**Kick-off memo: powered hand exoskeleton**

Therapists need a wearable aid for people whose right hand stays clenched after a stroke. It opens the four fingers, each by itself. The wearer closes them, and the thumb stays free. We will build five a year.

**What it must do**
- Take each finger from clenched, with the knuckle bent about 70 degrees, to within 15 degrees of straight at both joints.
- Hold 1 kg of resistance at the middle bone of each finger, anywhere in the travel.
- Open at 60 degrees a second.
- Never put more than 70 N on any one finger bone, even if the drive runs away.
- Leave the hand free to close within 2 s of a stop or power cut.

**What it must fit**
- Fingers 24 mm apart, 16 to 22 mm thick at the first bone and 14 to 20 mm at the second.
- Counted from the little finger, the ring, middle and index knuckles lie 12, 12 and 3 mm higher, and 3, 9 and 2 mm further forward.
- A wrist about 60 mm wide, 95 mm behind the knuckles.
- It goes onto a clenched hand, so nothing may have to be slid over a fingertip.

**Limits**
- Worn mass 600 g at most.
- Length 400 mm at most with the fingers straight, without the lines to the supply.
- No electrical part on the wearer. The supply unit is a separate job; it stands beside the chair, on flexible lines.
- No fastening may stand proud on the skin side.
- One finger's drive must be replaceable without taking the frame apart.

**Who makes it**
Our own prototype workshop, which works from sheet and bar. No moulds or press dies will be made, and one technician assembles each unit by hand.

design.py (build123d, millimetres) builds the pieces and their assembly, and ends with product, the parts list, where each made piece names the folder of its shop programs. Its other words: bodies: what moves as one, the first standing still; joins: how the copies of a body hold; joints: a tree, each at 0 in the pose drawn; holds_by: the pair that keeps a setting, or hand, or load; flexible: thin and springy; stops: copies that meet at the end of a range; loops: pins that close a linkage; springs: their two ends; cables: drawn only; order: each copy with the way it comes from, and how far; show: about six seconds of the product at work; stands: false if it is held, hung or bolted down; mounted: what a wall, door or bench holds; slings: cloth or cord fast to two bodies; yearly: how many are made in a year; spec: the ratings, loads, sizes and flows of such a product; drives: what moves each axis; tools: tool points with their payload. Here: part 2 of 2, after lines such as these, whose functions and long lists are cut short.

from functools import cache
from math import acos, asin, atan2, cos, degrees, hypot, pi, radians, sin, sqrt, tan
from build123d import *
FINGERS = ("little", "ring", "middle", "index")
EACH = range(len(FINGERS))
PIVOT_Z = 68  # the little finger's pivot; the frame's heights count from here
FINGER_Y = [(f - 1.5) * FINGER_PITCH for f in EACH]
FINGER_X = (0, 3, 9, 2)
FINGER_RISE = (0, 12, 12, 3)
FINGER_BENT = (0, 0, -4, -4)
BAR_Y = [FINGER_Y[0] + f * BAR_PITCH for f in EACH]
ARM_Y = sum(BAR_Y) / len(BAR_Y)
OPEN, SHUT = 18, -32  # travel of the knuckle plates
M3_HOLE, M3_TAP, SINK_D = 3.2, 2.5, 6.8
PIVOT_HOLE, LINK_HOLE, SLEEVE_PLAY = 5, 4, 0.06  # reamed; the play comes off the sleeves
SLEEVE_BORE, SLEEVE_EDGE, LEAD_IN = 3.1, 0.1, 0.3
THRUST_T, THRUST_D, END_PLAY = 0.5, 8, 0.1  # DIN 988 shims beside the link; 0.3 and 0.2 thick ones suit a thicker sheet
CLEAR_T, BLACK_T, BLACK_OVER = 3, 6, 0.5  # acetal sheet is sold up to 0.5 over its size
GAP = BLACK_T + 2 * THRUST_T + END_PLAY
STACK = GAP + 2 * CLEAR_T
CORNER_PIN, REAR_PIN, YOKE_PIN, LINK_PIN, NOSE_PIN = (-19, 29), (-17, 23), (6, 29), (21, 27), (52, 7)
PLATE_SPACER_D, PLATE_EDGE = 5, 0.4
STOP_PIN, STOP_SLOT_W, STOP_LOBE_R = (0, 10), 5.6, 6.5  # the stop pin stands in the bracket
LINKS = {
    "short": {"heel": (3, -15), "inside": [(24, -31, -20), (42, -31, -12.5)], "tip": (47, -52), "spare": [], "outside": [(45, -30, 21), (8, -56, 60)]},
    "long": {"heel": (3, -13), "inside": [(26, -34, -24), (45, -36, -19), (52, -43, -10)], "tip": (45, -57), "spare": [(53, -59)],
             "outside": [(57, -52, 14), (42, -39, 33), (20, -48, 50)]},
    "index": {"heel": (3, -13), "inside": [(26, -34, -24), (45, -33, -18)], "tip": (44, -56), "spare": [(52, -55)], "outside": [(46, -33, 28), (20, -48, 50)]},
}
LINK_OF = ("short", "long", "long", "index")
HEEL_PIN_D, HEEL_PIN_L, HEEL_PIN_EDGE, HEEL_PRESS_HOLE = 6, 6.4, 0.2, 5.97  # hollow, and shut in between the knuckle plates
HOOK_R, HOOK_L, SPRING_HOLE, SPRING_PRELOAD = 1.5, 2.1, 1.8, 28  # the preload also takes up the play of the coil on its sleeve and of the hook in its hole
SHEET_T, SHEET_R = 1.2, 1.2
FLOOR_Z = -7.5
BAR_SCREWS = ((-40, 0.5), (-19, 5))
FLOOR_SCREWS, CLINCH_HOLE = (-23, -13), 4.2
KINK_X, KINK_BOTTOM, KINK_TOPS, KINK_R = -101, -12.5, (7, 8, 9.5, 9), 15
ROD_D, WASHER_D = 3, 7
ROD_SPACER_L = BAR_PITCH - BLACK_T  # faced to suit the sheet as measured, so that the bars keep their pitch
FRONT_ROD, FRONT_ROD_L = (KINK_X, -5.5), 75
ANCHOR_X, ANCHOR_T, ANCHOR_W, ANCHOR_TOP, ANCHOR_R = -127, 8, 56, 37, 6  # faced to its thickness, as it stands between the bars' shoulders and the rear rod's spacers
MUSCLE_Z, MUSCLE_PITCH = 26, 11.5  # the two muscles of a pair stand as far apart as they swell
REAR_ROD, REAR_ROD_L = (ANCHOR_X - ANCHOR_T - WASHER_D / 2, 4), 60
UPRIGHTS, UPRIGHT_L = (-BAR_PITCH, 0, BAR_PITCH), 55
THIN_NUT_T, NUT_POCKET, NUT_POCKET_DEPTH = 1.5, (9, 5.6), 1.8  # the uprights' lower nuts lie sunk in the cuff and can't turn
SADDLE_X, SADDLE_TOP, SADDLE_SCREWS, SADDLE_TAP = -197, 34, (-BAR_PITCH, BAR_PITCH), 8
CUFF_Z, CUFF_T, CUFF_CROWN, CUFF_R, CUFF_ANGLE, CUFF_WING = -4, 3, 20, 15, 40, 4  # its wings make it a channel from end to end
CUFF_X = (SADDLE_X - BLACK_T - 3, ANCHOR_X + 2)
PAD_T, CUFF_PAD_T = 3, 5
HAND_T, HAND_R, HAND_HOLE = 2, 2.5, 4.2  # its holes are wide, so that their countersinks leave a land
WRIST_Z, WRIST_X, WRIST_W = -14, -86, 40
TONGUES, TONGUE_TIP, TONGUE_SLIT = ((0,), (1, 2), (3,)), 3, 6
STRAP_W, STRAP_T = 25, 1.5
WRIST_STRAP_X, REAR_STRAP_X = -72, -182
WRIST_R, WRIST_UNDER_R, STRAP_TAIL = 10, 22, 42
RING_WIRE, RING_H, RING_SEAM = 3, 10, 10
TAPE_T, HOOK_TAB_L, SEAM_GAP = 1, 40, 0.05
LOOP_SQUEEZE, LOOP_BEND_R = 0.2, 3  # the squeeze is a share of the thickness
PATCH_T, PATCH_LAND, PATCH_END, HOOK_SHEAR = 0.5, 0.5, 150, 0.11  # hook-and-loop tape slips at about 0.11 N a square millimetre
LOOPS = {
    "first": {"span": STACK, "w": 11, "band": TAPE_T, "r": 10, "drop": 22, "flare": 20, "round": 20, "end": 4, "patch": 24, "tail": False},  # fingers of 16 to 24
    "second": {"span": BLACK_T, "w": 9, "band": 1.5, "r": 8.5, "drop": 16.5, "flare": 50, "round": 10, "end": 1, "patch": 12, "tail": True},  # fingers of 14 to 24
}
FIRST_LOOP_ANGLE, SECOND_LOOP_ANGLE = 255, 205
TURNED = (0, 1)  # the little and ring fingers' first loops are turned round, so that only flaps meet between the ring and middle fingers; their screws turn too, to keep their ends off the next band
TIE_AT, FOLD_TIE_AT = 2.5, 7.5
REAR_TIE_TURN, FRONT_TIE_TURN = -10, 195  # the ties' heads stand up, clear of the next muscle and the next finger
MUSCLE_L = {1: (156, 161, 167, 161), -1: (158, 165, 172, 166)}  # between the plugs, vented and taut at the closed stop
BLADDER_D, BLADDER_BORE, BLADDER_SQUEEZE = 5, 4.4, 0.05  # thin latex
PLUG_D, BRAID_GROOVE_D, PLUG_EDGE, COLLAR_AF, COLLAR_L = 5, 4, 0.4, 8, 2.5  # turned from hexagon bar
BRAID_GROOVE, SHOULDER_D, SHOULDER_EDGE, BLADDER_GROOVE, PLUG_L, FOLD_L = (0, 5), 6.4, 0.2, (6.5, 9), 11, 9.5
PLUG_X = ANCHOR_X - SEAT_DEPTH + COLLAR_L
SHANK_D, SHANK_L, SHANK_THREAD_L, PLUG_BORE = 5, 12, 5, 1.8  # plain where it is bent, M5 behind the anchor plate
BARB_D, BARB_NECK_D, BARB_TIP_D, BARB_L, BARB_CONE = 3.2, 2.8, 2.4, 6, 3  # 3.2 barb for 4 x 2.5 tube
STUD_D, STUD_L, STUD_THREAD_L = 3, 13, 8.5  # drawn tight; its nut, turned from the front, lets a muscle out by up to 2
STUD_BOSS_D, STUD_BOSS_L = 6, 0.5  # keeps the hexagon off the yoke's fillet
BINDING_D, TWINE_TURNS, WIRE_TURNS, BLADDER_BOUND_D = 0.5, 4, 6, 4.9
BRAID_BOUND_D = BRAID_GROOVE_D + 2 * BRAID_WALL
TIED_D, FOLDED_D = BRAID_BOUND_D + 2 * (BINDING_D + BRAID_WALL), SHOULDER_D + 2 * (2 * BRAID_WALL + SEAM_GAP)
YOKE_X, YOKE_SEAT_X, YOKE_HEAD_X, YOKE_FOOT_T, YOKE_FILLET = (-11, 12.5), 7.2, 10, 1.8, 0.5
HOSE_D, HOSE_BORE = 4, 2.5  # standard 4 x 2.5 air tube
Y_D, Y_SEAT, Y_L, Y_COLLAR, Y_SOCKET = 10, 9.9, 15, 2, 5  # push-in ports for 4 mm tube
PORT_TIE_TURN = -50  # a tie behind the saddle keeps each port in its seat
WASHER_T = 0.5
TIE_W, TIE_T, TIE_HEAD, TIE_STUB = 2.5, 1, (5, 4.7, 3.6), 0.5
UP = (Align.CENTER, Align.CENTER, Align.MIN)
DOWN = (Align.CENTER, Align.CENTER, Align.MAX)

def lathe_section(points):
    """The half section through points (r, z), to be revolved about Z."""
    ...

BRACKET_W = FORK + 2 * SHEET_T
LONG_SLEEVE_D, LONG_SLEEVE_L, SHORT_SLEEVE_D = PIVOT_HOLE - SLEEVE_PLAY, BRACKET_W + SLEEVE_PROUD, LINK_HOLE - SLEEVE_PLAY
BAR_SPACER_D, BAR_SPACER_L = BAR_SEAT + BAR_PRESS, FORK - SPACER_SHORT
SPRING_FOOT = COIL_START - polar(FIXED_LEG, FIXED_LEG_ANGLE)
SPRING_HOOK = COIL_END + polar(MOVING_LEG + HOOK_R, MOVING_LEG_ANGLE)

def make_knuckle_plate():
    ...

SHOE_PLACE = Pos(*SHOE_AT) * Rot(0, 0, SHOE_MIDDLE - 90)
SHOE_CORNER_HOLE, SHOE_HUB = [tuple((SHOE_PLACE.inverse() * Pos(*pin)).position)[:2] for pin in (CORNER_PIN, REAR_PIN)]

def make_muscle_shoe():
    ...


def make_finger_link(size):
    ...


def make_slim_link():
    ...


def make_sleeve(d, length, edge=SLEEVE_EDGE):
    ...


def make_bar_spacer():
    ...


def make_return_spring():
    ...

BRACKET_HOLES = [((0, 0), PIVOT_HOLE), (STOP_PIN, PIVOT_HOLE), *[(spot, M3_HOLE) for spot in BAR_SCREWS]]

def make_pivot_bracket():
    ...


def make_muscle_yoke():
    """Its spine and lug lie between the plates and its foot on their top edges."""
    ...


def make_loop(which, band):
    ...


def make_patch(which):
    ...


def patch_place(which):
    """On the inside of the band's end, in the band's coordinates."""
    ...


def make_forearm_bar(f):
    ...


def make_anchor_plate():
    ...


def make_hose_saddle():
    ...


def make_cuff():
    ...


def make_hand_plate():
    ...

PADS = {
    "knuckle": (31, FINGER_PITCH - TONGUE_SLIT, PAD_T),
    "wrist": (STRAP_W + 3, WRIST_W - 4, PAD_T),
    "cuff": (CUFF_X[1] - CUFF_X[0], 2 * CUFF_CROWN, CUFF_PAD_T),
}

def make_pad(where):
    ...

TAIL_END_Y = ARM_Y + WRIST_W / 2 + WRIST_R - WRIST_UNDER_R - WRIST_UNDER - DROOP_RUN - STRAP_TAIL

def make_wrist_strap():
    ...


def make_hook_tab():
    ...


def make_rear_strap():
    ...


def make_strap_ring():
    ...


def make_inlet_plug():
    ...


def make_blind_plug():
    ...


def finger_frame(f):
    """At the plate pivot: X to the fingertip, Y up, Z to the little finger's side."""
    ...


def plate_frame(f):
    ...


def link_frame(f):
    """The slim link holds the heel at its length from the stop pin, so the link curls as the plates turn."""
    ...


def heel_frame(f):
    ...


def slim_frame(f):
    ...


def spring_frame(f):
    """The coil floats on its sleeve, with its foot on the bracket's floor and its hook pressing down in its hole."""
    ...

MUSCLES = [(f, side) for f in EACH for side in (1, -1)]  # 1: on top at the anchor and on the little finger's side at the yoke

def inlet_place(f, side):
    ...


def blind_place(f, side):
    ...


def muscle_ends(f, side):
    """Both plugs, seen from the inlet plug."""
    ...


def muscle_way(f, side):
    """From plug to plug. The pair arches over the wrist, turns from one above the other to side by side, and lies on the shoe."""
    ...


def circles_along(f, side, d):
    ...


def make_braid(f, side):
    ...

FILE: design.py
def make_bladder(f, side):
    c, d = BLADDER_GROOVE
    grip, bound, nose, wall = BLADDER_BORE / 2 - BLADDER_SQUEEZE, BLADDER_BOUND_D / 2, PLUG_D / 2, (BLADDER_D - BLADDER_BORE) / 2
    neck = lathe_section([(grip, c), (bound, c), (bound, d - 0.25), (nose + wall, d - 0.25), (nose + wall, PLUG_L - PLUG_EDGE), (BLADDER_D / 2, PLUG_L),
                          (BLADDER_BORE / 2, PLUG_L), (nose, PLUG_L - PLUG_EDGE), (nose, d), (grip, d)])
    with BuildPart() as bladder:
        loft(circles_along(f, side, BLADDER_D))
        loft(circles_along(f, side, BLADDER_BORE), mode=Mode.SUBTRACT)
        for end in muscle_ends(f, side):
            revolve(end * neck, Axis.Z.located(end))
    return bladder.part


def make_binding(d, z, turns):
    with BuildPart() as binding:
        with BuildSketch(Plane.XZ):
            with Locations(((d + BINDING_D) / 2, z)):
                SlotOverall(turns * BINDING_D, BINDING_D, rotation=90)  # close turns with their ends twisted or knotted
        revolve(axis=Axis.Z)
    return binding.part


def make_cable_tie(d):
    r, (length, width, height) = d / 2, TIE_HEAD
    with BuildPart() as tie:
        with Locations((-r - TIE_T / 2, -r - height / 2)):
            Box(length, height, width)
            fillet(tie.edges().filter_by(Axis.Y), length / 5)
            Box(2 * TIE_T, height, TIE_W + 0.6, mode=Mode.SUBTRACT)
            Box(TIE_T, height + 2 * TIE_STUB, TIE_W)
        with BuildSketch():
            Circle(r + TIE_T)
            with Locations((-(r + TIE_T) / 2, -(r + TIE_T) / 2)):
                Rectangle(r + TIE_T, r + TIE_T)
            Circle(r, mode=Mode.SUBTRACT)
            with Locations((-r / 2, -r / 2)):
                Rectangle(r, r, mode=Mode.SUBTRACT)
        extrude(amount=TIE_W / 2, both=True)
    return tie.part


HOSE_END = SADDLE_X + Y_SOCKET - PLUG_X


def make_hose():
    """On the inlet plug's axis, stretched over the barb."""
    root, barb, tip = -SHANK_L - 0.3, -SHANK_L - BARB_L + BARB_CONE, -SHANK_L - BARB_L
    outer, bore = HOSE_D / 2, HOSE_BORE / 2
    with BuildPart() as hose:
        revolve(lathe_section([(bore, HOSE_END), (outer, HOSE_END), (outer, tip), (outer + 0.25, barb), (outer + 0.1, root), (bore, root)]), Axis.Z)
    return hose.part


def make_y_piece():
    branches = (-MUSCLE_PITCH / 2, 0), (MUSCLE_PITCH / 2, 0)
    with BuildPart() as y:
        with BuildSketch():
            with Locations(*branches):
                Circle(Y_D / 2 - 0.1)
            Rectangle(MUSCLE_PITCH, Y_D - 3)
        extrude(amount=Y_L)
        Cylinder(Y_D / 2, Y_L, align=DOWN)
        with Locations((0, 0, -Y_L)):
            Cylinder(Y_D / 2 - 0.8, Y_COLLAR, align=DOWN)
        with Locations(*[(x, 0, Y_L) for x, _ in branches]):
            Cylinder(Y_D / 2 - 0.8, Y_COLLAR, align=UP)
        with Locations(*[(x, 0, Y_SOCKET) for x, _ in branches]):
            Cylinder(HOSE_D / 2, Y_L, align=UP, mode=Mode.SUBTRACT)
            Cylinder(HOSE_BORE / 2, Y_SOCKET / 2, align=DOWN, mode=Mode.SUBTRACT)
        with Locations((0, 0, -Y_SOCKET)):
            Cylinder(HOSE_D / 2, Y_L, align=DOWN, mode=Mode.SUBTRACT)
            Cylinder(HOSE_BORE / 2, 1.5 * Y_SOCKET, align=UP, mode=Mode.SUBTRACT)
        with Locations((0, 0, Y_SOCKET / 2)):
            Box(MUSCLE_PITCH + HOSE_D, HOSE_D, 2, mode=Mode.SUBTRACT)
    return y.part


# ---------------------------------------------------------------- standard parts

def make_screw(length, countersunk=False):
    """M3, ISO 7380 or ISO 10642."""
    top = 0 if countersunk else 1.65
    with BuildPart() as screw:
        with BuildSketch(Plane.XZ):
            with BuildLine():
                if countersunk:
                    Polyline((0, 0), (3.36, 0), (1.5, -1.86))
                else:
                    Line((0, top), (1.2, top))
                    RadiusArc((1.2, top), (2.85, 0.25), 3)
                    Polyline((2.85, 0.25), (2.85, 0), (1.5, 0), (1.5, -1.86))
                Polyline((1.5, -1.86), (1.5, 0.35 - length), (1.15, -length), (0, -length), (0, top))
            make_face()
        revolve(axis=Axis.Z)
        with BuildSketch(Plane.XY.offset(top)):
            RegularPolygon(1, 6, major_radius=False)
        extrude(amount=-1.2, mode=Mode.SUBTRACT)
    return screw.part


def make_nut(d, flats, height, collar=0):
    r, corner = flats / 2, flats / sqrt(3) + 0.05
    bevel = (corner - r) * tan(radians(30))
    with BuildPart() as nut:
        with BuildSketch():
            RegularPolygon(r, 6, major_radius=False)
        extrude(amount=height)
        revolve(lathe_section([(0, 0), (r - 0.05, 0), (corner, bevel), (corner, height - bevel), (r - 0.05, height), (0, height)]), Axis.Z, mode=Mode.INTERSECT)
        if collar:
            Cylinder(r - 0.15, height + collar, align=UP)
            fillet(nut.faces().sort_by(Axis.Z)[-1].edges(), 0.4)
        Hole(d / 2)
    return nut.part


def make_ring(bore, outside, height):
    with BuildPart() as ring:
        Cylinder(outside / 2, height, align=UP)
        Hole(bore / 2)
    return ring.part


def make_clinch_nut():
    with BuildPart() as nut:
        Cylinder(6.3 / 2, 1.5, align=UP)
        Cylinder(CLINCH_HOLE / 2, 0.9, align=DOWN)
        Hole(3 / 2)
    return nut.part


def make_rod(length):
    with BuildPart() as rod:
        Cylinder(ROD_D / 2, length, align=DOWN)
        chamfer(rod.edges().filter_by(GeomType.CIRCLE), 0.4)
    return rod.part


# ---------------------------------------------------------------- assembly

FLIP = Rot(180, 0, 0)
# Twice the way from a screw's middle to its near washer, and to its far one
NOSE_W, TIP_W = [[loop["span"] + 2 * t * (1 - LOOP_SQUEEZE) for t in (loop["band"], TAPE_T)] for loop in LOOPS.values()]
BARS_W = BAR_Y[-1] - BAR_Y[0] + BLACK_T


def near(place, width):
    """On the little finger's side of a stack of that width, facing out."""
    return place * Pos(0, 0, width / 2)


def far(place, width):
    return place * FLIP * Pos(0, 0, width / 2)


def across(place, width):
    """A piece of that thickness, centred."""
    return place * Pos(0, 0, -width / 2)


def rod_frame(rod):
    return Pos(rod[0], ARM_Y, PIVOT_Z + rod[1]) * Rot(90, 0, 0)


def on_arm(x, z, y=0):
    return Pos(x, ARM_Y + y, PIVOT_Z + z)


def pivots(f):
    return [finger_frame(f) * Pos(*spot) for spot in ((0, 0), STOP_PIN)]


def bar_screws(f):
    return [finger_frame(f) * Pos(*spot) for spot in BAR_SCREWS]


def from_far(f):
    """Which of a bracket's four screws go in from the thumb's side: the rear one, and all of the index finger's, which so come out in place."""
    return [FINGERS[f] == "index" or spot == BAR_SCREWS[0] for spot, _ in BRACKET_HOLES]


def bracket_screws(f):
    """Each screw's place, and the width that it clamps."""
    stacks = [(place, LONG_SLEEVE_L) for place in pivots(f)] + [(place, BRACKET_W) for place in bar_screws(f)]
    return [(place * FLIP if flipped else place, width) for (place, width), flipped in zip(stacks, from_far(f))]


def plate_screws(f):
    return [plate_frame(f) * Pos(*spot) for spot in (REAR_PIN, LINK_PIN)]


def yoke_screw(f):
    return plate_frame(f) * Pos(*YOKE_PIN)


def nose(f):
    return plate_frame(f) * Pos(*NOSE_PIN) * Rot(180 * (f in TURNED), 0, 0)


def tip(f):
    return link_frame(f) * Pos(*LINKS[LINK_OF[f]]["tip"])


def loop_frame(which, f):
    """At the loop's screw, with X toward the finger."""
    first_angle = -FIRST_LOOP_ANGLE if f in TURNED else FIRST_LOOP_ANGLE
    return nose(f) * Rot(0, 0, first_angle) if which == "first" else tip(f) * Rot(0, 0, SECOND_LOOP_ANGLE)


def floor_screws(f):
    return [Pos(FINGER_X[f] + x, FINGER_Y[f], PIVOT_Z + FINGER_RISE[f] + FLOOR_Z) for x in FLOOR_SCREWS]


if __name__ == "__main__":
    plate, slim_link, bracket, yoke, spring = make_knuckle_plate(), make_slim_link(), make_pivot_bracket(), make_muscle_yoke(), make_return_spring()
    long_link, shoe, knuckle_pad = make_finger_link("long"), make_muscle_shoe(), make_pad("knuckle")
    first_loop, loop_flap, first_patch = make_loop("first", band=True), make_loop("first", band=False), make_patch("first")
    second_loop, second_flap, second_patch = make_loop("second", band=True), make_loop("second", band=False), make_patch("second")
    long_sleeve, short_sleeve = make_sleeve(LONG_SLEEVE_D, LONG_SLEEVE_L, LEAD_IN), make_sleeve(SHORT_SLEEVE_D, STACK)
    plate_spacer, rod_spacer, bar_spacer = make_sleeve(PLATE_SPACER_D, GAP), make_sleeve(WASHER_D, ROD_SPACER_L, LEAD_IN), make_bar_spacer()
    heel_pin = make_sleeve(HEEL_PIN_D, HEEL_PIN_L, HEEL_PIN_EDGE)
    inlet_plug, blind_plug, hose, y_piece = make_inlet_plug(), make_blind_plug(), make_hose(), make_y_piece()
    bladder_binding, braid_binding = make_binding(BLADDER_BOUND_D, sum(BLADDER_GROOVE) / 2, TWINE_TURNS), make_binding(BRAID_BOUND_D, TIE_AT, WIRE_TURNS)
    tie, fold_tie, port_tie = make_cable_tie(TIED_D), make_cable_tie(FOLDED_D), make_cable_tie(Y_D)
    screws = {length: make_screw(length) for length in (8, 14, 18, 20, 22)}
    cuff_screw, floor_screw, upright = make_screw(10, countersunk=True), make_screw(6, countersunk=True), make_rod(UPRIGHT_L)
    lock_nut, thin_nut, anchor_nut, clinch_nut = make_nut(3, 5.5, 2.4, 1.6), make_nut(3, 5.5, THIN_NUT_T), make_nut(5, 8, 2.5), make_clinch_nut()
    washer, shim = make_ring(M3_HOLE, WASHER_D, WASHER_T), make_ring(LINK_HOLE, THRUST_D, THRUST_T)
    bars = [Pos(KINK_X, BAR_Y[f] + BLACK_T / 2, PIVOT_Z) * Rot(90, 0, 0) for f in EACH]
    rods = [rod_frame(FRONT_ROD), rod_frame(REAR_ROD)]
    upright_across = Rot(0, 0, 90) * Rot(90, 0, 0)
    frame_nuts = [on_arm(ANCHOR_X - ANCHOR_T / 2, ANCHOR_TOP, y) for y in UPRIGHTS] + [on_arm(REAR_STRAP_X, CUFF_Z + STRAP_T)]
    assembly = Compound(children=[
        Pos(WRIST_STRAP_X, 0, PIVOT_Z + WRIST_Z - HAND_T) * make_hand_plate(),  # Hand plate-1
        bars[0] * make_forearm_bar(0),  # Little bar-1
        bars[1] * make_forearm_bar(1),  # Ring bar-1
        bars[2] * make_forearm_bar(2),  # Middle bar-1
        bars[3] * make_forearm_bar(3),  # Index bar-1
        rods[0] * Pos(0, 0, FRONT_ROD_L - REAR_ROD_L / 2) * make_rod(FRONT_ROD_L),  # Front rod-1
        near(rods[1], REAR_ROD_L) * make_rod(REAR_ROD_L),  # Rear rod-1
        *[across(rod * Pos(0, 0, -y), ROD_SPACER_L) * rod_spacer for rod in rods for y in UPRIGHTS],  # Rod spacer
        *[side(rod, BARS_W) * washer for rod in rods for side in (near, far)],  # Rod washer
        *[side(rod, BARS_W + 2 * WASHER_T) * lock_nut for rod in rods for side in (near, far)],  # Rod nut
        on_arm(ANCHOR_X - ANCHOR_T, 0) * upright_across * make_anchor_plate(),  # Anchor plate-1
        on_arm(SADDLE_X - BLACK_T, 0) * upright_across * make_hose_saddle(),  # Hose saddle-1
        on_arm(0, CUFF_Z - CUFF_T) * Rot(0, 0, -90) * make_cuff(),  # Cuff-1
        *[on_arm(ANCHOR_X - ANCHOR_T / 2, CUFF_Z - CUFF_T, y) * FLIP * upright for y in UPRIGHTS],  # Upright rod
        *[on_arm(ANCHOR_X - ANCHOR_T / 2, CUFF_Z - CUFF_T + NUT_POCKET_DEPTH, y) * FLIP * Rot(0, 0, 90) * thin_nut for y in UPRIGHTS],  # Upright nut
        *[on_arm(SADDLE_X - BLACK_T / 2, CUFF_Z - CUFF_T, y) * FLIP * cuff_screw for y in SADDLE_SCREWS],  # Cuff screw
        on_arm(REAR_STRAP_X, CUFF_Z - CUFF_T) * FLIP * cuff_screw,  # Cuff screw-3
        *[place * washer for place in frame_nuts],  # Frame washer
        *[place * Pos(0, 0, WASHER_T) * lock_nut for place in frame_nuts],  # Frame nut
        on_arm(WRIST_STRAP_X, WRIST_Z - HAND_T) * FLIP * cuff_screw,  # Strap screw-1
        on_arm(WRIST_STRAP_X, WRIST_Z + STRAP_T) * washer,  # Strap washer-1
        on_arm(WRIST_STRAP_X, WRIST_Z + STRAP_T + WASHER_T) * lock_nut,  # Strap nut-1
        Pos(WRIST_STRAP_X, TAIL_END_Y + HOOK_TAB_L / 2, 0) * make_hook_tab(),  # Hook tab-1
        on_arm(WRIST_STRAP_X, WRIST_Z) * Rot(0, 0, 90) * make_wrist_strap(),  # Wrist strap-1
        Pos(WRIST_STRAP_X, ARM_Y - WRIST_W / 2 - WRIST_R + RING_WIRE / 2, (RING_H + RING_WIRE) / 2) * Rot(90, 0, 0) * make_strap_ring(),  # Strap ring-1
        on_arm(REAR_STRAP_X, CUFF_Z) * Rot(0, 0, 90) * make_rear_strap(),  # Rear strap-1
        on_arm(WRIST_STRAP_X, WRIST_Z - HAND_T - PAD_T) * make_pad("wrist"),  # Wrist pad-1
        on_arm(sum(CUFF_X) / 2, CUFF_Z - CUFF_T - CUFF_PAD_T) * make_pad("cuff"),  # Cuff pad-1
        *[floor_screws(f)[0] * Pos(TONGUE_TIP - PADS["knuckle"][0] / 2 - FLOOR_SCREWS[0], 0, -HAND_T - PAD_T) * knuckle_pad for f in EACH],  # Knuckle pad
        *[floor_screws(f)[0] * Pos(-FLOOR_SCREWS[0], 0, 0) * Rot(0, 0, -90) * bracket for f in EACH],  # Pivot bracket
        *[place * Pos(0, 0, SHEET_T) * clinch_nut for f in EACH for place in floor_screws(f)],  # Clinch nut
        *[place * Pos(0, 0, -HAND_T) * FLIP * floor_screw for f in EACH for place in floor_screws(f)],  # Floor screw
        *[across(place * FLIP, BAR_SPACER_L) * bar_spacer for f in EACH for place in bar_screws(f)],  # Bar spacer
        *[across(place, LONG_SLEEVE_L) * long_sleeve for f in EACH for place in pivots(f)],  # Long sleeve
        *[near(*stack) * screws[22] for f in EACH for stack in bracket_screws(f)],  # Bracket screw
        *[far(*stack) * lock_nut for f in EACH for stack in bracket_screws(f)],  # Bracket nut
        *[spring_frame(f) * spring for f in EACH],  # Return spring
        *[plate_frame(f) * Pos(0, 0, z) * plate for f in EACH for z in (GAP / 2, -STACK / 2)],  # Knuckle plate
        *[across(nose(f), GAP) * plate_spacer for f in EACH],  # Plate spacer
        *[plate_frame(f) * SHOE_PLACE * shoe for f in EACH],  # Muscle shoe
        *[near(plate_frame(f) * Pos(*CORNER_PIN), STACK) * screws[8] for f in EACH],  # Corner screw
        *[across(link_frame(f), STACK) * short_sleeve for f in EACH],  # Short sleeve
        *[side(link_frame(f), BLACK_T + END_PLAY / 2) * shim for f in EACH for side in (near, far)],  # Link shim
        *[near(place, STACK) * screws[18] for f in EACH for place in plate_screws(f)],  # Plate screw
        *[far(place, STACK) * lock_nut for f in EACH for place in plate_screws(f)],  # Plate nut
        *[yoke_screw(f) * yoke for f in EACH],  # Muscle yoke
        *[near(yoke_screw(f), STACK) * washer for f in EACH],  # Yoke washer
        *[near(yoke_screw(f), STACK + 2 * WASHER_T) * screws[18] for f in EACH],  # Yoke screw
        *[far(yoke_screw(f), STACK) * lock_nut for f in EACH],  # Yoke nut
        *[far(loop_frame("first", f), STACK) * first_loop for f in EACH],  # First loop
        *[far(loop_frame("first", f), STACK) * patch_place("first") * first_patch for f in EACH],  # First patch
        *[near(loop_frame("first", f), STACK) * loop_flap for f in EACH],  # Loop flap
        *[side(nose(f), width) * washer for f in EACH for side, width in zip((near, far), NOSE_W)],  # Nose washer
        *[near(nose(f), NOSE_W[0] + 2 * WASHER_T) * screws[20] for f in EACH],  # Nose screw
        *[far(nose(f), NOSE_W[1] + 2 * WASHER_T) * lock_nut for f in EACH],  # Nose nut
        across(link_frame(0), BLACK_T) * make_finger_link("short"),  # Short link-1
        *[across(link_frame(f), BLACK_T) * long_link for f in EACH if LINK_OF[f] == "long"],  # Long link
        across(link_frame(3), BLACK_T) * make_finger_link("index"),  # Index link-1
        *[across(heel_frame(f), HEEL_PIN_L) * heel_pin for f in EACH],  # Heel pin
        *[slim_frame(f) * slim_link for f in EACH],  # Slim link
        *[near(loop_frame("second", f), BLACK_T) * second_loop for f in EACH],  # Second loop
        *[near(loop_frame("second", f), BLACK_T) * patch_place("second") * second_patch for f in EACH],  # Second patch
        *[far(loop_frame("second", f), BLACK_T) * second_flap for f in EACH],  # Second flap
        *[side(tip(f), width) * washer for f in EACH for side, width in zip((near, far), TIP_W)],  # Tip washer
        *[near(tip(f), TIP_W[0] + 2 * WASHER_T) * screws[14] for f in EACH],  # Tip screw
        *[far(tip(f), TIP_W[1] + 2 * WASHER_T) * lock_nut for f in EACH],  # Tip nut
        *[inlet_place(*m) * inlet_plug for m in MUSCLES],  # Inlet plug
        *[inlet_place(*m) * Pos(0, 0, ANCHOR_X - ANCHOR_T - PLUG_X) * FLIP * Rot(0, 0, 90) * anchor_nut for m in MUSCLES],  # Anchor nut
        *[blind_place(*m) * blind_plug for m in MUSCLES],  # Blind plug
        *[blind_place(*m) * Pos(0, 0, YOKE_HEAD_X - YOKE_X[1] - STUD_BOSS_L - COLLAR_L) * FLIP * lock_nut for m in MUSCLES],  # Stud nut
        *[place(*m) * bladder_binding for m in MUSCLES for place in (inlet_place, blind_place)],  # Bladder binding
        *[place(*m) * braid_binding for m in MUSCLES for place in (inlet_place, blind_place)],  # Braid binding
        *[inlet_place(*m) * Pos(0, 0, TIE_AT) * Rot(0, 0, REAR_TIE_TURN) * tie for m in MUSCLES],  # Rear tie
        *[blind_place(*m) * Pos(0, 0, TIE_AT) * Rot(0, 0, FRONT_TIE_TURN) * tie for m in MUSCLES],  # Front tie
        *[place(*m) * Pos(0, 0, FOLD_TIE_AT) * Rot(0, 0, turn) * fold_tie for m in MUSCLES for place, turn in ((inlet_place, REAR_TIE_TURN), (blind_place, FRONT_TIE_TURN))],  # Fold tie
        inlet_place(0, 1) * make_bladder(0, 1),  # Little upper bladder-1
        inlet_place(0, -1) * make_bladder(0, -1),  # Little lower bladder-1
        inlet_place(1, 1) * make_bladder(1, 1),  # Ring upper bladder-1
        inlet_place(1, -1) * make_bladder(1, -1),  # Ring lower bladder-1
        inlet_place(2, 1) * make_bladder(2, 1),  # Middle upper bladder-1
        inlet_place(2, -1) * make_bladder(2, -1),  # Middle lower bladder-1
        inlet_place(3, 1) * make_bladder(3, 1),  # Index upper bladder-1
        inlet_place(3, -1) * make_bladder(3, -1),  # Index lower bladder-1
        inlet_place(0, 1) * make_braid(0, 1),  # Little upper braid-1
        inlet_place(0, -1) * make_braid(0, -1),  # Little lower braid-1
        inlet_place(1, 1) * make_braid(1, 1),  # Ring upper braid-1
        inlet_place(1, -1) * make_braid(1, -1),  # Ring lower braid-1
        inlet_place(2, 1) * make_braid(2, 1),  # Middle upper braid-1
        inlet_place(2, -1) * make_braid(2, -1),  # Middle lower braid-1
        inlet_place(3, 1) * make_braid(3, 1),  # Index upper braid-1
        inlet_place(3, -1) * make_braid(3, -1),  # Index lower braid-1
        *[inlet_place(*m) * hose for m in MUSCLES],  # Hose
        *[Pos(SADDLE_X, y, PIVOT_Z + MUSCLE_Z) * Rot(0, 90, 0) * y_piece for y in BAR_Y],  # Y-piece
        *[Pos(SADDLE_X - BLACK_T - TIE_HEAD[1] / 2, y, PIVOT_Z + MUSCLE_Z) * Rot(0, 90, 0) * Rot(0, 0, PORT_TIE_TURN) * port_tie for y in BAR_Y],  # Port tie
    ])


# ---------------------------------------------------------------- product

def of(piece, f, each=1):
    """The copies of a piece on finger f."""
    return [f"{piece}-{f * each + i + 1}" for i in range(each)]


def all_of(piece, count):
    return of(piece, 0, count)


def point(place):
    return [round(v, 3) for v in place.position]


def heading(place):
    return [round(v, 6) for v in Plane(place).z_dir]


def made(folder, material, finish, **more):
    return {"folder": folder, "material": material, "finish": finish, **more}


def put(copies, way, travel):
    return {"put": copies, "from": way, "travel": travel}


def laid(copies, how):
    return {"put": copies, "in_place": how}


NEAR, FAR, ABOVE, BELOW, BEHIND = [0, -1, 0], [0, 1, 0], [0, 0, 1], [0, 0, -1], [-1, 0, 0]
NAMES = [finger.capitalize() for finger in FINGERS]
LEVELS = {1: "upper", -1: "lower"}
LINK_COPIES = ["Short link-1", *all_of("Long link", 2), "Index link-1"]
KNUCKLES = [f"{finger} knuckle" for finger in FINGERS]
TRAVEL = [(SHUT - bent, OPEN - bent) for bent in FINGER_BENT]
ACETAL, BRASS = "acetal (POM)", "brass C360"
ALUMINIUM, HARD_ALUMINIUM, PIN_ALLOY = "aluminium 5052-H32", "aluminium 6061-T6", "aluminium 7075-T6"
BLACK, BLACK_ANODISED, BRIGHT, TAPE = "#1c1c1e plastic", "#1c1c1e anodised", "zinc steel", "#222226 fabric"
WORKING_BAR, PEAK_PULL, RATED_TORQUES, PEAK_TORQUE = 3.4, 210, (1.8, 2.1, 2.1, 2.1), 9
RELEASE = {which: round(2 * HOOK_SHEAR * loop["patch"] * loop["w"]) for which, loop in LOOPS.items()}  # newtons on the finger, from both sides of a loop
TUBE_GRAMS, BRAID_GRAMS = 0.0041, 0.005  # a millimetre
M5_THREAD = {"male": True, "d": SHANK_D, "pitch": 0.8, "from": [0, 0, -SHANK_L], "to": [0, 0, SHANK_THREAD_L - SHANK_L]}
M3_THREAD = {"male": True, "d": STUD_D, "pitch": 0.5, "from": [0, 0, -STUD_L], "to": [0, 0, STUD_THREAD_L - STUD_L]}
SHOE_THREAD = {"male": False, "d": 3, "pitch": 0.5, "from": [*SHOE_CORNER_HOLE, GAP / 2], "to": [*SHOE_CORNER_HOLE, -GAP / 2]}
SADDLE_THREADS = [{"male": False, "d": 3, "pitch": 0.5, "from": [y, CUFF_Z, BLACK_T / 2], "to": [y, CUFF_Z + SADDLE_TAP, BLACK_T / 2]} for y in SADDLE_SCREWS]
CABLE_TIE = {"bought": "cable tie 2.5 x 100, nylon, 80 N", "material": "PA6", "finish": BLACK, "flexible": True}


def soft_part(f, side, what):
    return f"{NAMES[f]} {LEVELS[side]} {what}-1"


def cut_to_length(name, muscle, on_plug, grams, **more):
    """Long enough for the closed stop, and for what lies on each plug."""
    length = round(MUSCLE_L[muscle[1]][muscle[0]] + 2 * on_plug)
    return {"bought": f"{name}, {length} long", "grams": round(length * grams, 2), **more}


def on_finger(f, counts):
    return [copy for piece, each in counts.items() for copy in of(piece, f, each)]


def knuckle_body(f):
    pieces = {"Knuckle plate": 2, "Plate spacer": 1, "Muscle shoe": 1, "Corner screw": 1, "Short sleeve": 1, "Link shim": 2, "Plate screw": 2, "Plate nut": 2,
              "Muscle yoke": 1, "Yoke washer": 1, "Yoke screw": 1, "Yoke nut": 1, "First loop": 1, "First patch": 1, "Loop flap": 1, "Nose washer": 2,
              "Nose screw": 1, "Nose nut": 1, "Blind plug": 2, "Stud nut": 2, "Front tie": 2}
    return on_finger(f, pieces) + on_finger(f, {"Bladder binding": 4, "Braid binding": 4, "Fold tie": 4})[1::2]


def link_body(f):
    return [LINK_COPIES[f]] + on_finger(f, {"Heel pin": 1, "Second loop": 1, "Second patch": 1, "Second flap": 1, "Tip washer": 2, "Tip screw": 1, "Tip nut": 1})


def bolted(f, where, washers):
    """A screw from the little finger's side, or from the thumb's for a turned loop, with a washer under its head and perhaps one under its lock nut."""
    head_side, nut_side = (FAR, NEAR) if where == "Nose" and f in TURNED else (NEAR, FAR)
    head_washer, *nut_washer = of(f"{where} washer", f, washers)
    return [put([head_washer], head_side, 5), put(of(f"{where} screw", f), head_side, 25),
            *[put([copy], nut_side, 10) for copy in nut_washer + of(f"{where} nut", f)]]


def muscle_steps(m):
    """Each muscle is bound on the bench, where its braid's ends are folded back between wire and ties, and is tested for leaks and at twice its pull."""
    f, side = MUSCLES[m]
    return {"group": f"{FINGERS[f]} {LEVELS[side]} muscle", "steps": [
        {"put": of("Inlet plug", m)}, laid([soft_part(f, side, "bladder")], "threaded"),
        put(of("Blind plug", m), [-v for v in heading(blind_place(f, side))], 15), laid(of("Bladder binding", m, 2), "wound"),
        laid([soft_part(f, side, "braid")], "threaded"), laid(of("Braid binding", m, 2), "wound"),
        laid(of("Rear tie", m) + of("Front tie", m) + of("Fold tie", m, 2), "tied")]}


def finger_steps(f):
    """Link, plates, bracket and muscles are built up on the bench, on the finger's own bar."""
    name, along = FINGERS[f], heading(blind_place(f, 1))
    over_shoe = [[round(v * (STUD_L - COLLAR_L), 2) for v in along], [0, 0, 30]]
    (near_plate, far_plate), link_shims = of("Knuckle plate", f, 2), of("Link shim", f, 2)
    through = [[put([screw], FAR if flipped else NEAR, 25), put([nut], NEAR if flipped else FAR, 10)]
               for screw, nut, flipped in zip(of("Bracket screw", f, 4), of("Bracket nut", f, 4), from_far(f))]
    link = [{"put": [LINK_COPIES[f]]}, put(of("Slim link", f), BEHIND, 15), put(of("Heel pin", f), NEAR, 10),
            *[laid(of(piece, f), "opened") for piece in ("Second flap", "Second patch", "Second loop")], *bolted(f, "Tip", 2)]
    plates = [{"put": [far_plate]}, put(on_finger(f, {"Plate spacer": 1, "Muscle shoe": 1, "Short sleeve": 1, "Muscle yoke": 1}), NEAR, 25), put(link_shims[1:], NEAR, 20),
              put([f"@{name} link"], NEAR, 25), put(link_shims[:1], NEAR, 15), put(of("Return spring", f), NEAR, 20), put([near_plate], NEAR, 15),
              put(of("Plate screw", f, 2), NEAR, 25), put(of("Plate nut", f, 2), FAR, 10), put(of("Corner screw", f), NEAR, 15), *bolted(f, "Yoke", 1),
              *[laid(of(piece, f), "opened") for piece in ("Loop flap", "First patch", "First loop")], *bolted(f, "Nose", 2)]
    bar = [{"put": [f"{NAMES[f]} bar-1"]}, put(of("Bar spacer", f, 2), NEAR, 20)]
    finger = [{"put": of("Pivot bracket", f)}, put(of("Clinch nut", f, 2), ABOVE, 25), put([f"@{name} bar"], ABOVE, 30), *through[2], *through[3],
              put([f"@{name} plates"], ABOVE, 40), put(of("Long sleeve", f, 2), NEAR, 25), *through[0], *through[1],
              *[{"put": [f"@{name} {level} muscle"], "path": over_shoe} for level in ("lower", "upper")], put(of("Stud nut", f, 2), [-v for v in along], 10)]
    return [{"group": f"{name} {group}", "steps": steps} for group, steps in (("link", link), ("plates", plates), ("bar", bar), ("finger", finger))]


def air_flow(f, side):
    """From the finger's port in the hose saddle into one of its two bladders; it vents by the same way."""
    return {"of": "air", "bar": WORKING_BAR, "bore": PLUG_BORE, "in": [SADDLE_X - Y_L, BAR_Y[f], PIVOT_Z + MUSCLE_Z],
            "out": point(inlet_place(f, side) * Pos(muscle_way(f, side) @ 0.5))}


product = {
    "name": "Air-muscle hand exoskeleton",
    "yearly": 5,
    "pieces": {
        "Hand plate": made("hand_plate", ALUMINIUM, "aluminium"),
        **{f"{name} bar": made(f"{name.lower()}_bar", ACETAL, BLACK) for name in NAMES},
        "Anchor plate": made("anchor_plate", ACETAL, BLACK),

        "Hose saddle": made("hose_saddle", ACETAL, BLACK, threads=SADDLE_THREADS),
        "Cuff": made("cuff", "ABS", BLACK),
        "Wrist strap": made("wrist_strap", "fabric", TAPE),
        "Hook tab": made("hook_tab", "fabric", TAPE),
        "Rear strap": made("rear_strap", "fabric", TAPE),
        **{f"{where.capitalize()} pad": made(f"{where}_pad", "foam", "black foam") for where in PADS},
        "Pivot bracket": made("pivot_bracket", ALUMINIUM, "aluminium"),
        "Bar spacer": made("bar_spacer", HARD_ALUMINIUM, "aluminium"),
        "Rod spacer": made("rod_spacer", ACETAL, BLACK),
        "Long sleeve": made("long_sleeve", HARD_ALUMINIUM, "aluminium"),
        "Short sleeve": made("short_sleeve", BRASS, "nickel"),
        "Plate spacer": made("plate_spacer", HARD_ALUMINIUM, "aluminium"),
        "Return spring": made("return_spring", "spring steel", "steel"),
        "Knuckle plate": made("knuckle_plate", "PC", "clear"),
        "Slim link": made("slim_link", "PC", "clear"),
        **{f"{size.capitalize()} link": made(f"{size}_link", ACETAL, BLACK) for size in LINKS},
        "Heel pin": made("heel_pin", PIN_ALLOY, "aluminium"),
        "Muscle yoke": made("muscle_yoke", HARD_ALUMINIUM, BLACK_ANODISED),
        "Muscle shoe": made("muscle_shoe", "PC", "clear", threads=[SHOE_THREAD]),
        # Both loops peel open by hand. Under overload the first slips at 58 N on the finger and the second at 24 N, and the finger is free.
        # Either alone holds the rated torque; together they can put no more than 3.3 N m on the wearer's knuckle.
        "First loop": made("first_loop", "fabric", TAPE),
        "First patch": made("first_patch", "fabric", TAPE),
        "Loop flap": made("loop_flap", "fabric", TAPE),
        "Second loop": made("second_loop", "leather", "#1c1c1e"),
        "Second patch": made("second_patch", "fabric", TAPE),
        "Second flap": made("second_flap", "fabric", TAPE),
        "Inlet plug": made("inlet_plug", HARD_ALUMINIUM, BLACK_ANODISED, threads=[M5_THREAD]),
        "Blind plug": made("blind_plug", HARD_ALUMINIUM, BLACK_ANODISED, threads=[M3_THREAD]),
        **{soft_part(*m, "bladder")[:-2]: cut_to_length("latex tube 5 x 4.4, 38 Shore A", m, PLUG_L - BLADDER_GROOVE[0], TUBE_GRAMS, material="rubber NR", finish="#d8b878 rubber")
           for m in MUSCLES},
        **{soft_part(*m, "braid")[:-2]: cut_to_length("braided polyester sleeving 9.5, ends fused, drawn tight", m, PLUG_L + FOLD_L + 2, BRAID_GRAMS,
                                                      material="fabric", finish="#1a1a1e plastic")
           for m in MUSCLES},
        "Bladder binding": {"bought": "waxed nylon whipping twine 0.5 mm", "material": "PA6", "finish": "white plastic", "flexible": True, "grams": 0.02},
        "Braid binding": {"bought": "binding wire 0.5 mm (24 gauge)", "material": "stainless steel 304", "finish": "steel", "flexible": True, "grams": 0.16},
        **{f"{where} tie": {**CABLE_TIE, "grams": grams} for where, grams in (("Rear", 0.14), ("Front", 0.14), ("Fold", 0.16), ("Port", 0.18))},
        "Hose": {"bought": "polyurethane tube 4 x 2.5, 10 bar", "material": "TPU", "finish": "#a8a8a4 plastic", "grams": 0.45, "flexible": True},
        "Y-piece": {"bought": "push-in Y connector for 4 mm tube, 10 bar", "material": "PBT-GF30", "finish": "black plastic", "grams": 4.2},
        "Strap ring": {"bought": "rectangular ring for 25 mm webbing, acetal", "material": ACETAL, "finish": BLACK, "grams": 0.8},
        "Front rod": {"bought": f"ROD M3x{FRONT_ROD_L}"},
        "Rear rod": {"bought": f"ROD M3x{REAR_ROD_L}"},
        "Upright rod": {"bought": f"ROD M3x{UPRIGHT_L}"},
        "Upright nut": {"bought": "ISO4035 M3"},
        "Link shim": {"bought": "shim ring 4 x 8 x 0.5, stainless, DIN 988", "material": "stainless steel 304", "finish": "steel", "grams": 0.15},
        "Anchor nut": {"bought": "ISO4035 M5"},
        **{f"{where} screw": {"bought": f"ISO10642 M3x{length}", "finish": BRIGHT} for where, length in (("Floor", 6), ("Strap", 10), ("Cuff", 10))},
        **{f"{where} screw": {"bought": f"ISO7380 M3x{length}", "finish": BRIGHT}
           for where, length in (("Corner", 8), ("Tip", 14), ("Plate", 18), ("Yoke", 18), ("Nose", 20), ("Bracket", 22))},
        "Clinch nut": {"bought": "CLINCH M3"},
        **{f"{where} nut": {"bought": "ISO10511 M3"} for where in ("Bracket", "Plate", "Yoke", "Nose", "Tip", "Rod", "Frame", "Strap", "Stud")},
        **{f"{where} washer": {"bought": "ISO7089 M3"} for where in ("Rod", "Frame", "Strap", "Yoke", "Nose", "Tip")},
    },
    "bodies": {"frame": ["Hand plate-1"], **{f"{FINGERS[f]} {body}": copies for f in EACH
                                             for body, copies in (("knuckle", knuckle_body(f)), ("link", link_body(f)), ("slim link", of("Slim link", f)))}},
    "joins": [
        *[[nut, *of("Pivot bracket", f), "press"] for f in EACH for nut in of("Clinch nut", f, 2)],
        *[[spacer, f"{NAMES[f]} bar-1", "press"] for f in EACH for spacer in of("Bar spacer", f, 2)],
        *[[*of("Heel pin", f), LINK_COPIES[f], "press"] for f in EACH],
        *[[pad, "Hand plate-1", "glue"] for pad in ["Wrist pad-1", *all_of("Knuckle pad", 4)]], ["Cuff pad-1", "Cuff-1", "glue"],
        ["Wrist strap-1", "Strap ring-1", "sew"],  # the strap is sewn to itself round the ring
        ["Hook tab-1", "Wrist strap-1", "sew"],
        *[[*of(f"{which} patch", f), *of(f"{which} loop", f), "sew"] for f in EACH for which in ("First", "Second")],
        *[[y, "Hose saddle-1", "press"] for y in all_of("Y-piece", 4)],
        *[[tie, y, "tie"] for tie, y in zip(all_of("Port tie", 4), all_of("Y-piece", 4))],
        *[[hose, plug, "press"] for hose, plug in zip(all_of("Hose", 8), all_of("Inlet plug", 8))],  # stretched over the barb
        *[[wire, soft_part(*muscle, what), "tie"] for m, muscle in enumerate(MUSCLES) for what in ("bladder", "braid") for wire in of(f"{what.capitalize()} binding", m, 2)],
        *[[tie, soft_part(*muscle, "braid"), "tie"] for m, muscle in enumerate(MUSCLES) for tie in of("Rear tie", m) + of("Front tie", m) + of("Fold tie", m, 2)],
    ],
    "joints": [joint for f, name in enumerate(FINGERS) for joint in (
        {"name": KNUCKLES[f], "type": "hinge", "on": "frame", "moves": KNUCKLES[f], "at": point(finger_frame(f)), "axis": NEAR, "range": list(TRAVEL[f]), "holds_by": "load"},
        {"name": f"{name} link", "type": "hinge", "on": KNUCKLES[f], "moves": f"{name} link", "at": point(link_frame(f)), "axis": NEAR},
        {"name": f"{name} heel", "type": "hinge", "on": f"{name} link", "moves": f"{name} slim link", "at": point(heel_frame(f)), "axis": NEAR})],
    "loops": [{"between": [f"{name} slim link", "frame"], "at": point(pivots(f)[1]), "axis": NEAR} for f, name in enumerate(FINGERS)],
    "stops": [{"joint": KNUCKLES[f], "at": end, "between": [of("Knuckle plate", f, 2)[0], of("Long sleeve", f, 2)[1]]} for f in EACH for end in TRAVEL[f]],
    # The spring only takes up a vented finger's slack; the wearer's own muscles close the hand.
    "springs": [{"copy": of("Return spring", f)[0], "from": ["frame", point(spring_frame(f) * Pos(SPRING_FOOT))],
                 "to": [KNUCKLES[f], point(spring_frame(f) * Pos(SPRING_HOOK) * Pos(0, 0, HOOK_R + HOOK_L))]} for f in EACH],
    "slings": [[soft_part(f, side, what), "frame", KNUCKLES[f]] for f, side in MUSCLES for what in ("bladder", "braid")],
    # Two muscles pull each finger open on an arm of 42 to 46 mm; "by" names the plugs of the upper one. At 3.4 bar, less what stretching its
    # bladder takes (14 N at most), each pulls 104 N at the closed stop, 62 in mid stroke and 21 to 28 at the open stop, 22 to 24 % shorter.
    # That is 9 N m ("peak"), 5.6 and 1.9 to 2.4. "rated" is what is there over the whole travel; a kilogram and the spring ask 1.4 to 1.5 at the open stop.
    "drives": [{"joint": KNUCKLES[f], "by": [of("Inlet plug", f, 2)[0], of("Blind plug", f, 2)[0]], "rated": RATED_TORQUES[f], "peak": PEAK_TORQUE, "speed": 60}
               for f in EACH],
    "tools": [{"on": LINK_COPIES[f], "at": point(tip(f)), "payload_kg": 1} for f in EACH],  # the pull of the wearer's finger, an estimate
    # Nothing electric is worn. The supply stands in a case of its own and ends at the four ports of the hose saddle:
    # a 12 V 4 Ah battery, fused at 10 A, feeds a 6 A compressor through a relay and eight 0.2 A valves through transistors;
    # a reservoir at 4.1 bar with a pressure sensor and a 4.5 bar relief valve feeds a 3.4 bar regulator;
    # each finger has a regulator of its own, set to what its wearer bears, a normally closed fill valve with a 0.4 mm throttle (0.1 g/s: a pair
    # holds 0.09 g, so a stroke takes 0.85 s), an unthrottled, normally open vent valve, a pressure sensor and one 4 mm tube to its Y-piece;
    # the controller holds a pressure by both valves, and vents a finger whose pressure rises too fast, as it does when the finger is blocked;
    # a latching stop button cuts valves and compressor, so that all muscles vent. The case is left out
    "cables": [],
    "order": [
        *[muscle_steps(m) for m in range(len(MUSCLES))], *[step for f in EACH for step in finger_steps(f)],
        {"group": "wrist strap", "steps": [{"put": ["Strap ring-1"]}, laid(["Wrist strap-1"], "threaded"), put(["Hook tab-1"], BELOW, 10)]},
        {"group": "hand plate", "steps": [{"put": ["Hand plate-1"]}, put(["@wrist strap"], BEHIND, 35), put(["Strap screw-1"], BELOW, 15),
                                          put(["Strap washer-1"], ABOVE, 10), put(["Strap nut-1"], ABOVE, 10), put(["Wrist pad-1"], BEHIND, 35)]},
        {"group": "cuff", "steps": [{"put": ["Cuff-1"]}, put(["Cuff screw-3"], BELOW, 15), laid(["Rear strap-1"], "wound"),
                                    put(["Frame washer-4"], ABOVE, 10), put(["Frame nut-4"], ABOVE, 10)]},
        *[{"group": f"upright {n}", "steps": [{"put": [f"Upright rod-{n}"]}, put([f"Upright nut-{n}"], BELOW, 5)]} for n in (1, 2, 3)],
        {"put": ["@little finger"]}, put(["Front rod-1"], NEAR, 85),
        *[step for f in EACH[1:] for step in (put([f"Rod spacer-{f}"], FAR, 50), put([f"@{FINGERS[f]} finger"], FAR, 60))],
        put(["Anchor plate-1"], BEHIND, 80), put(all_of("Rod spacer", 6)[3:], ABOVE, 40), put(["Rear rod-1"], NEAR, 65),
        put(all_of("Rod washer", 4)[::2], NEAR, 30), put(all_of("Rod nut", 4)[::2], NEAR, 30), put(all_of("Rod washer", 4)[1::2], FAR, 10), put(all_of("Rod nut", 4)[1::2], FAR, 10),
        put(["@hand plate"], BELOW, 40), put(all_of("Floor screw", 8), BELOW, 10), put(all_of("Knuckle pad", 4), BELOW, 10),
        put(all_of("Anchor nut", 8), BEHIND, 20), put(all_of("Hose", 8), BEHIND, 10), put(all_of("Y-piece", 4), BEHIND, 20),
        put(["Hose saddle-1"], BEHIND, 25), laid(all_of("Port tie", 4), "tied"),
        put(["@cuff"], BELOW, 30), put(all_of("Cuff screw", 2), BELOW, 15), *[put([f"@upright {n}"], BELOW, 60) for n in (1, 2, 3)],
        put(all_of("Frame washer", 3), ABOVE, 15), put(all_of("Frame nut", 3), ABOVE, 15), put(["Cuff pad-1"], BEHIND, 90),
    ],
    "show": [{"move": {KNUCKLES[f]: TRAVEL[f][1] for f in EACH}, "seconds": 0.8},
             {"move": {KNUCKLES[f]: TRAVEL[f][0] for f in EACH}, "seconds": 1.2},
             *[{"move": {KNUCKLES[f]: TRAVEL[f][1]}, "seconds": 0.85} for f in reversed(EACH)],
             {"move": {knuckle: 0 for knuckle in KNUCKLES}, "seconds": 0.6}],
    "stands": False,
    "mounted": ["Hand plate-1", "Cuff-1"],  # strapped to the wearer's hand and forearm, on their pads
    "spec": {"grams": 460,
             "size": [320, None, None],
             "flows": [air_flow(*muscle) for muscle in MUSCLES],
             # A pair's full pull, with the finger's mechanism jammed at the closed stop, and the pulls at which the loops let go
             "loads": [*[{"on": of("Muscle yoke", f)[0], "newtons": PEAK_PULL, "way": heading(blind_place(f, 1))} for f in EACH],
                       *[{"on": on, "newtons": RELEASE[which], "at": point(loop_frame(which, f)), "way": heading(loop_frame(which, f) * Rot(0, 90, 0))}
                         for f in EACH for which, on in (("first", of("Plate spacer", f)[0]), ("second", LINK_COPIES[f]))]]},
}
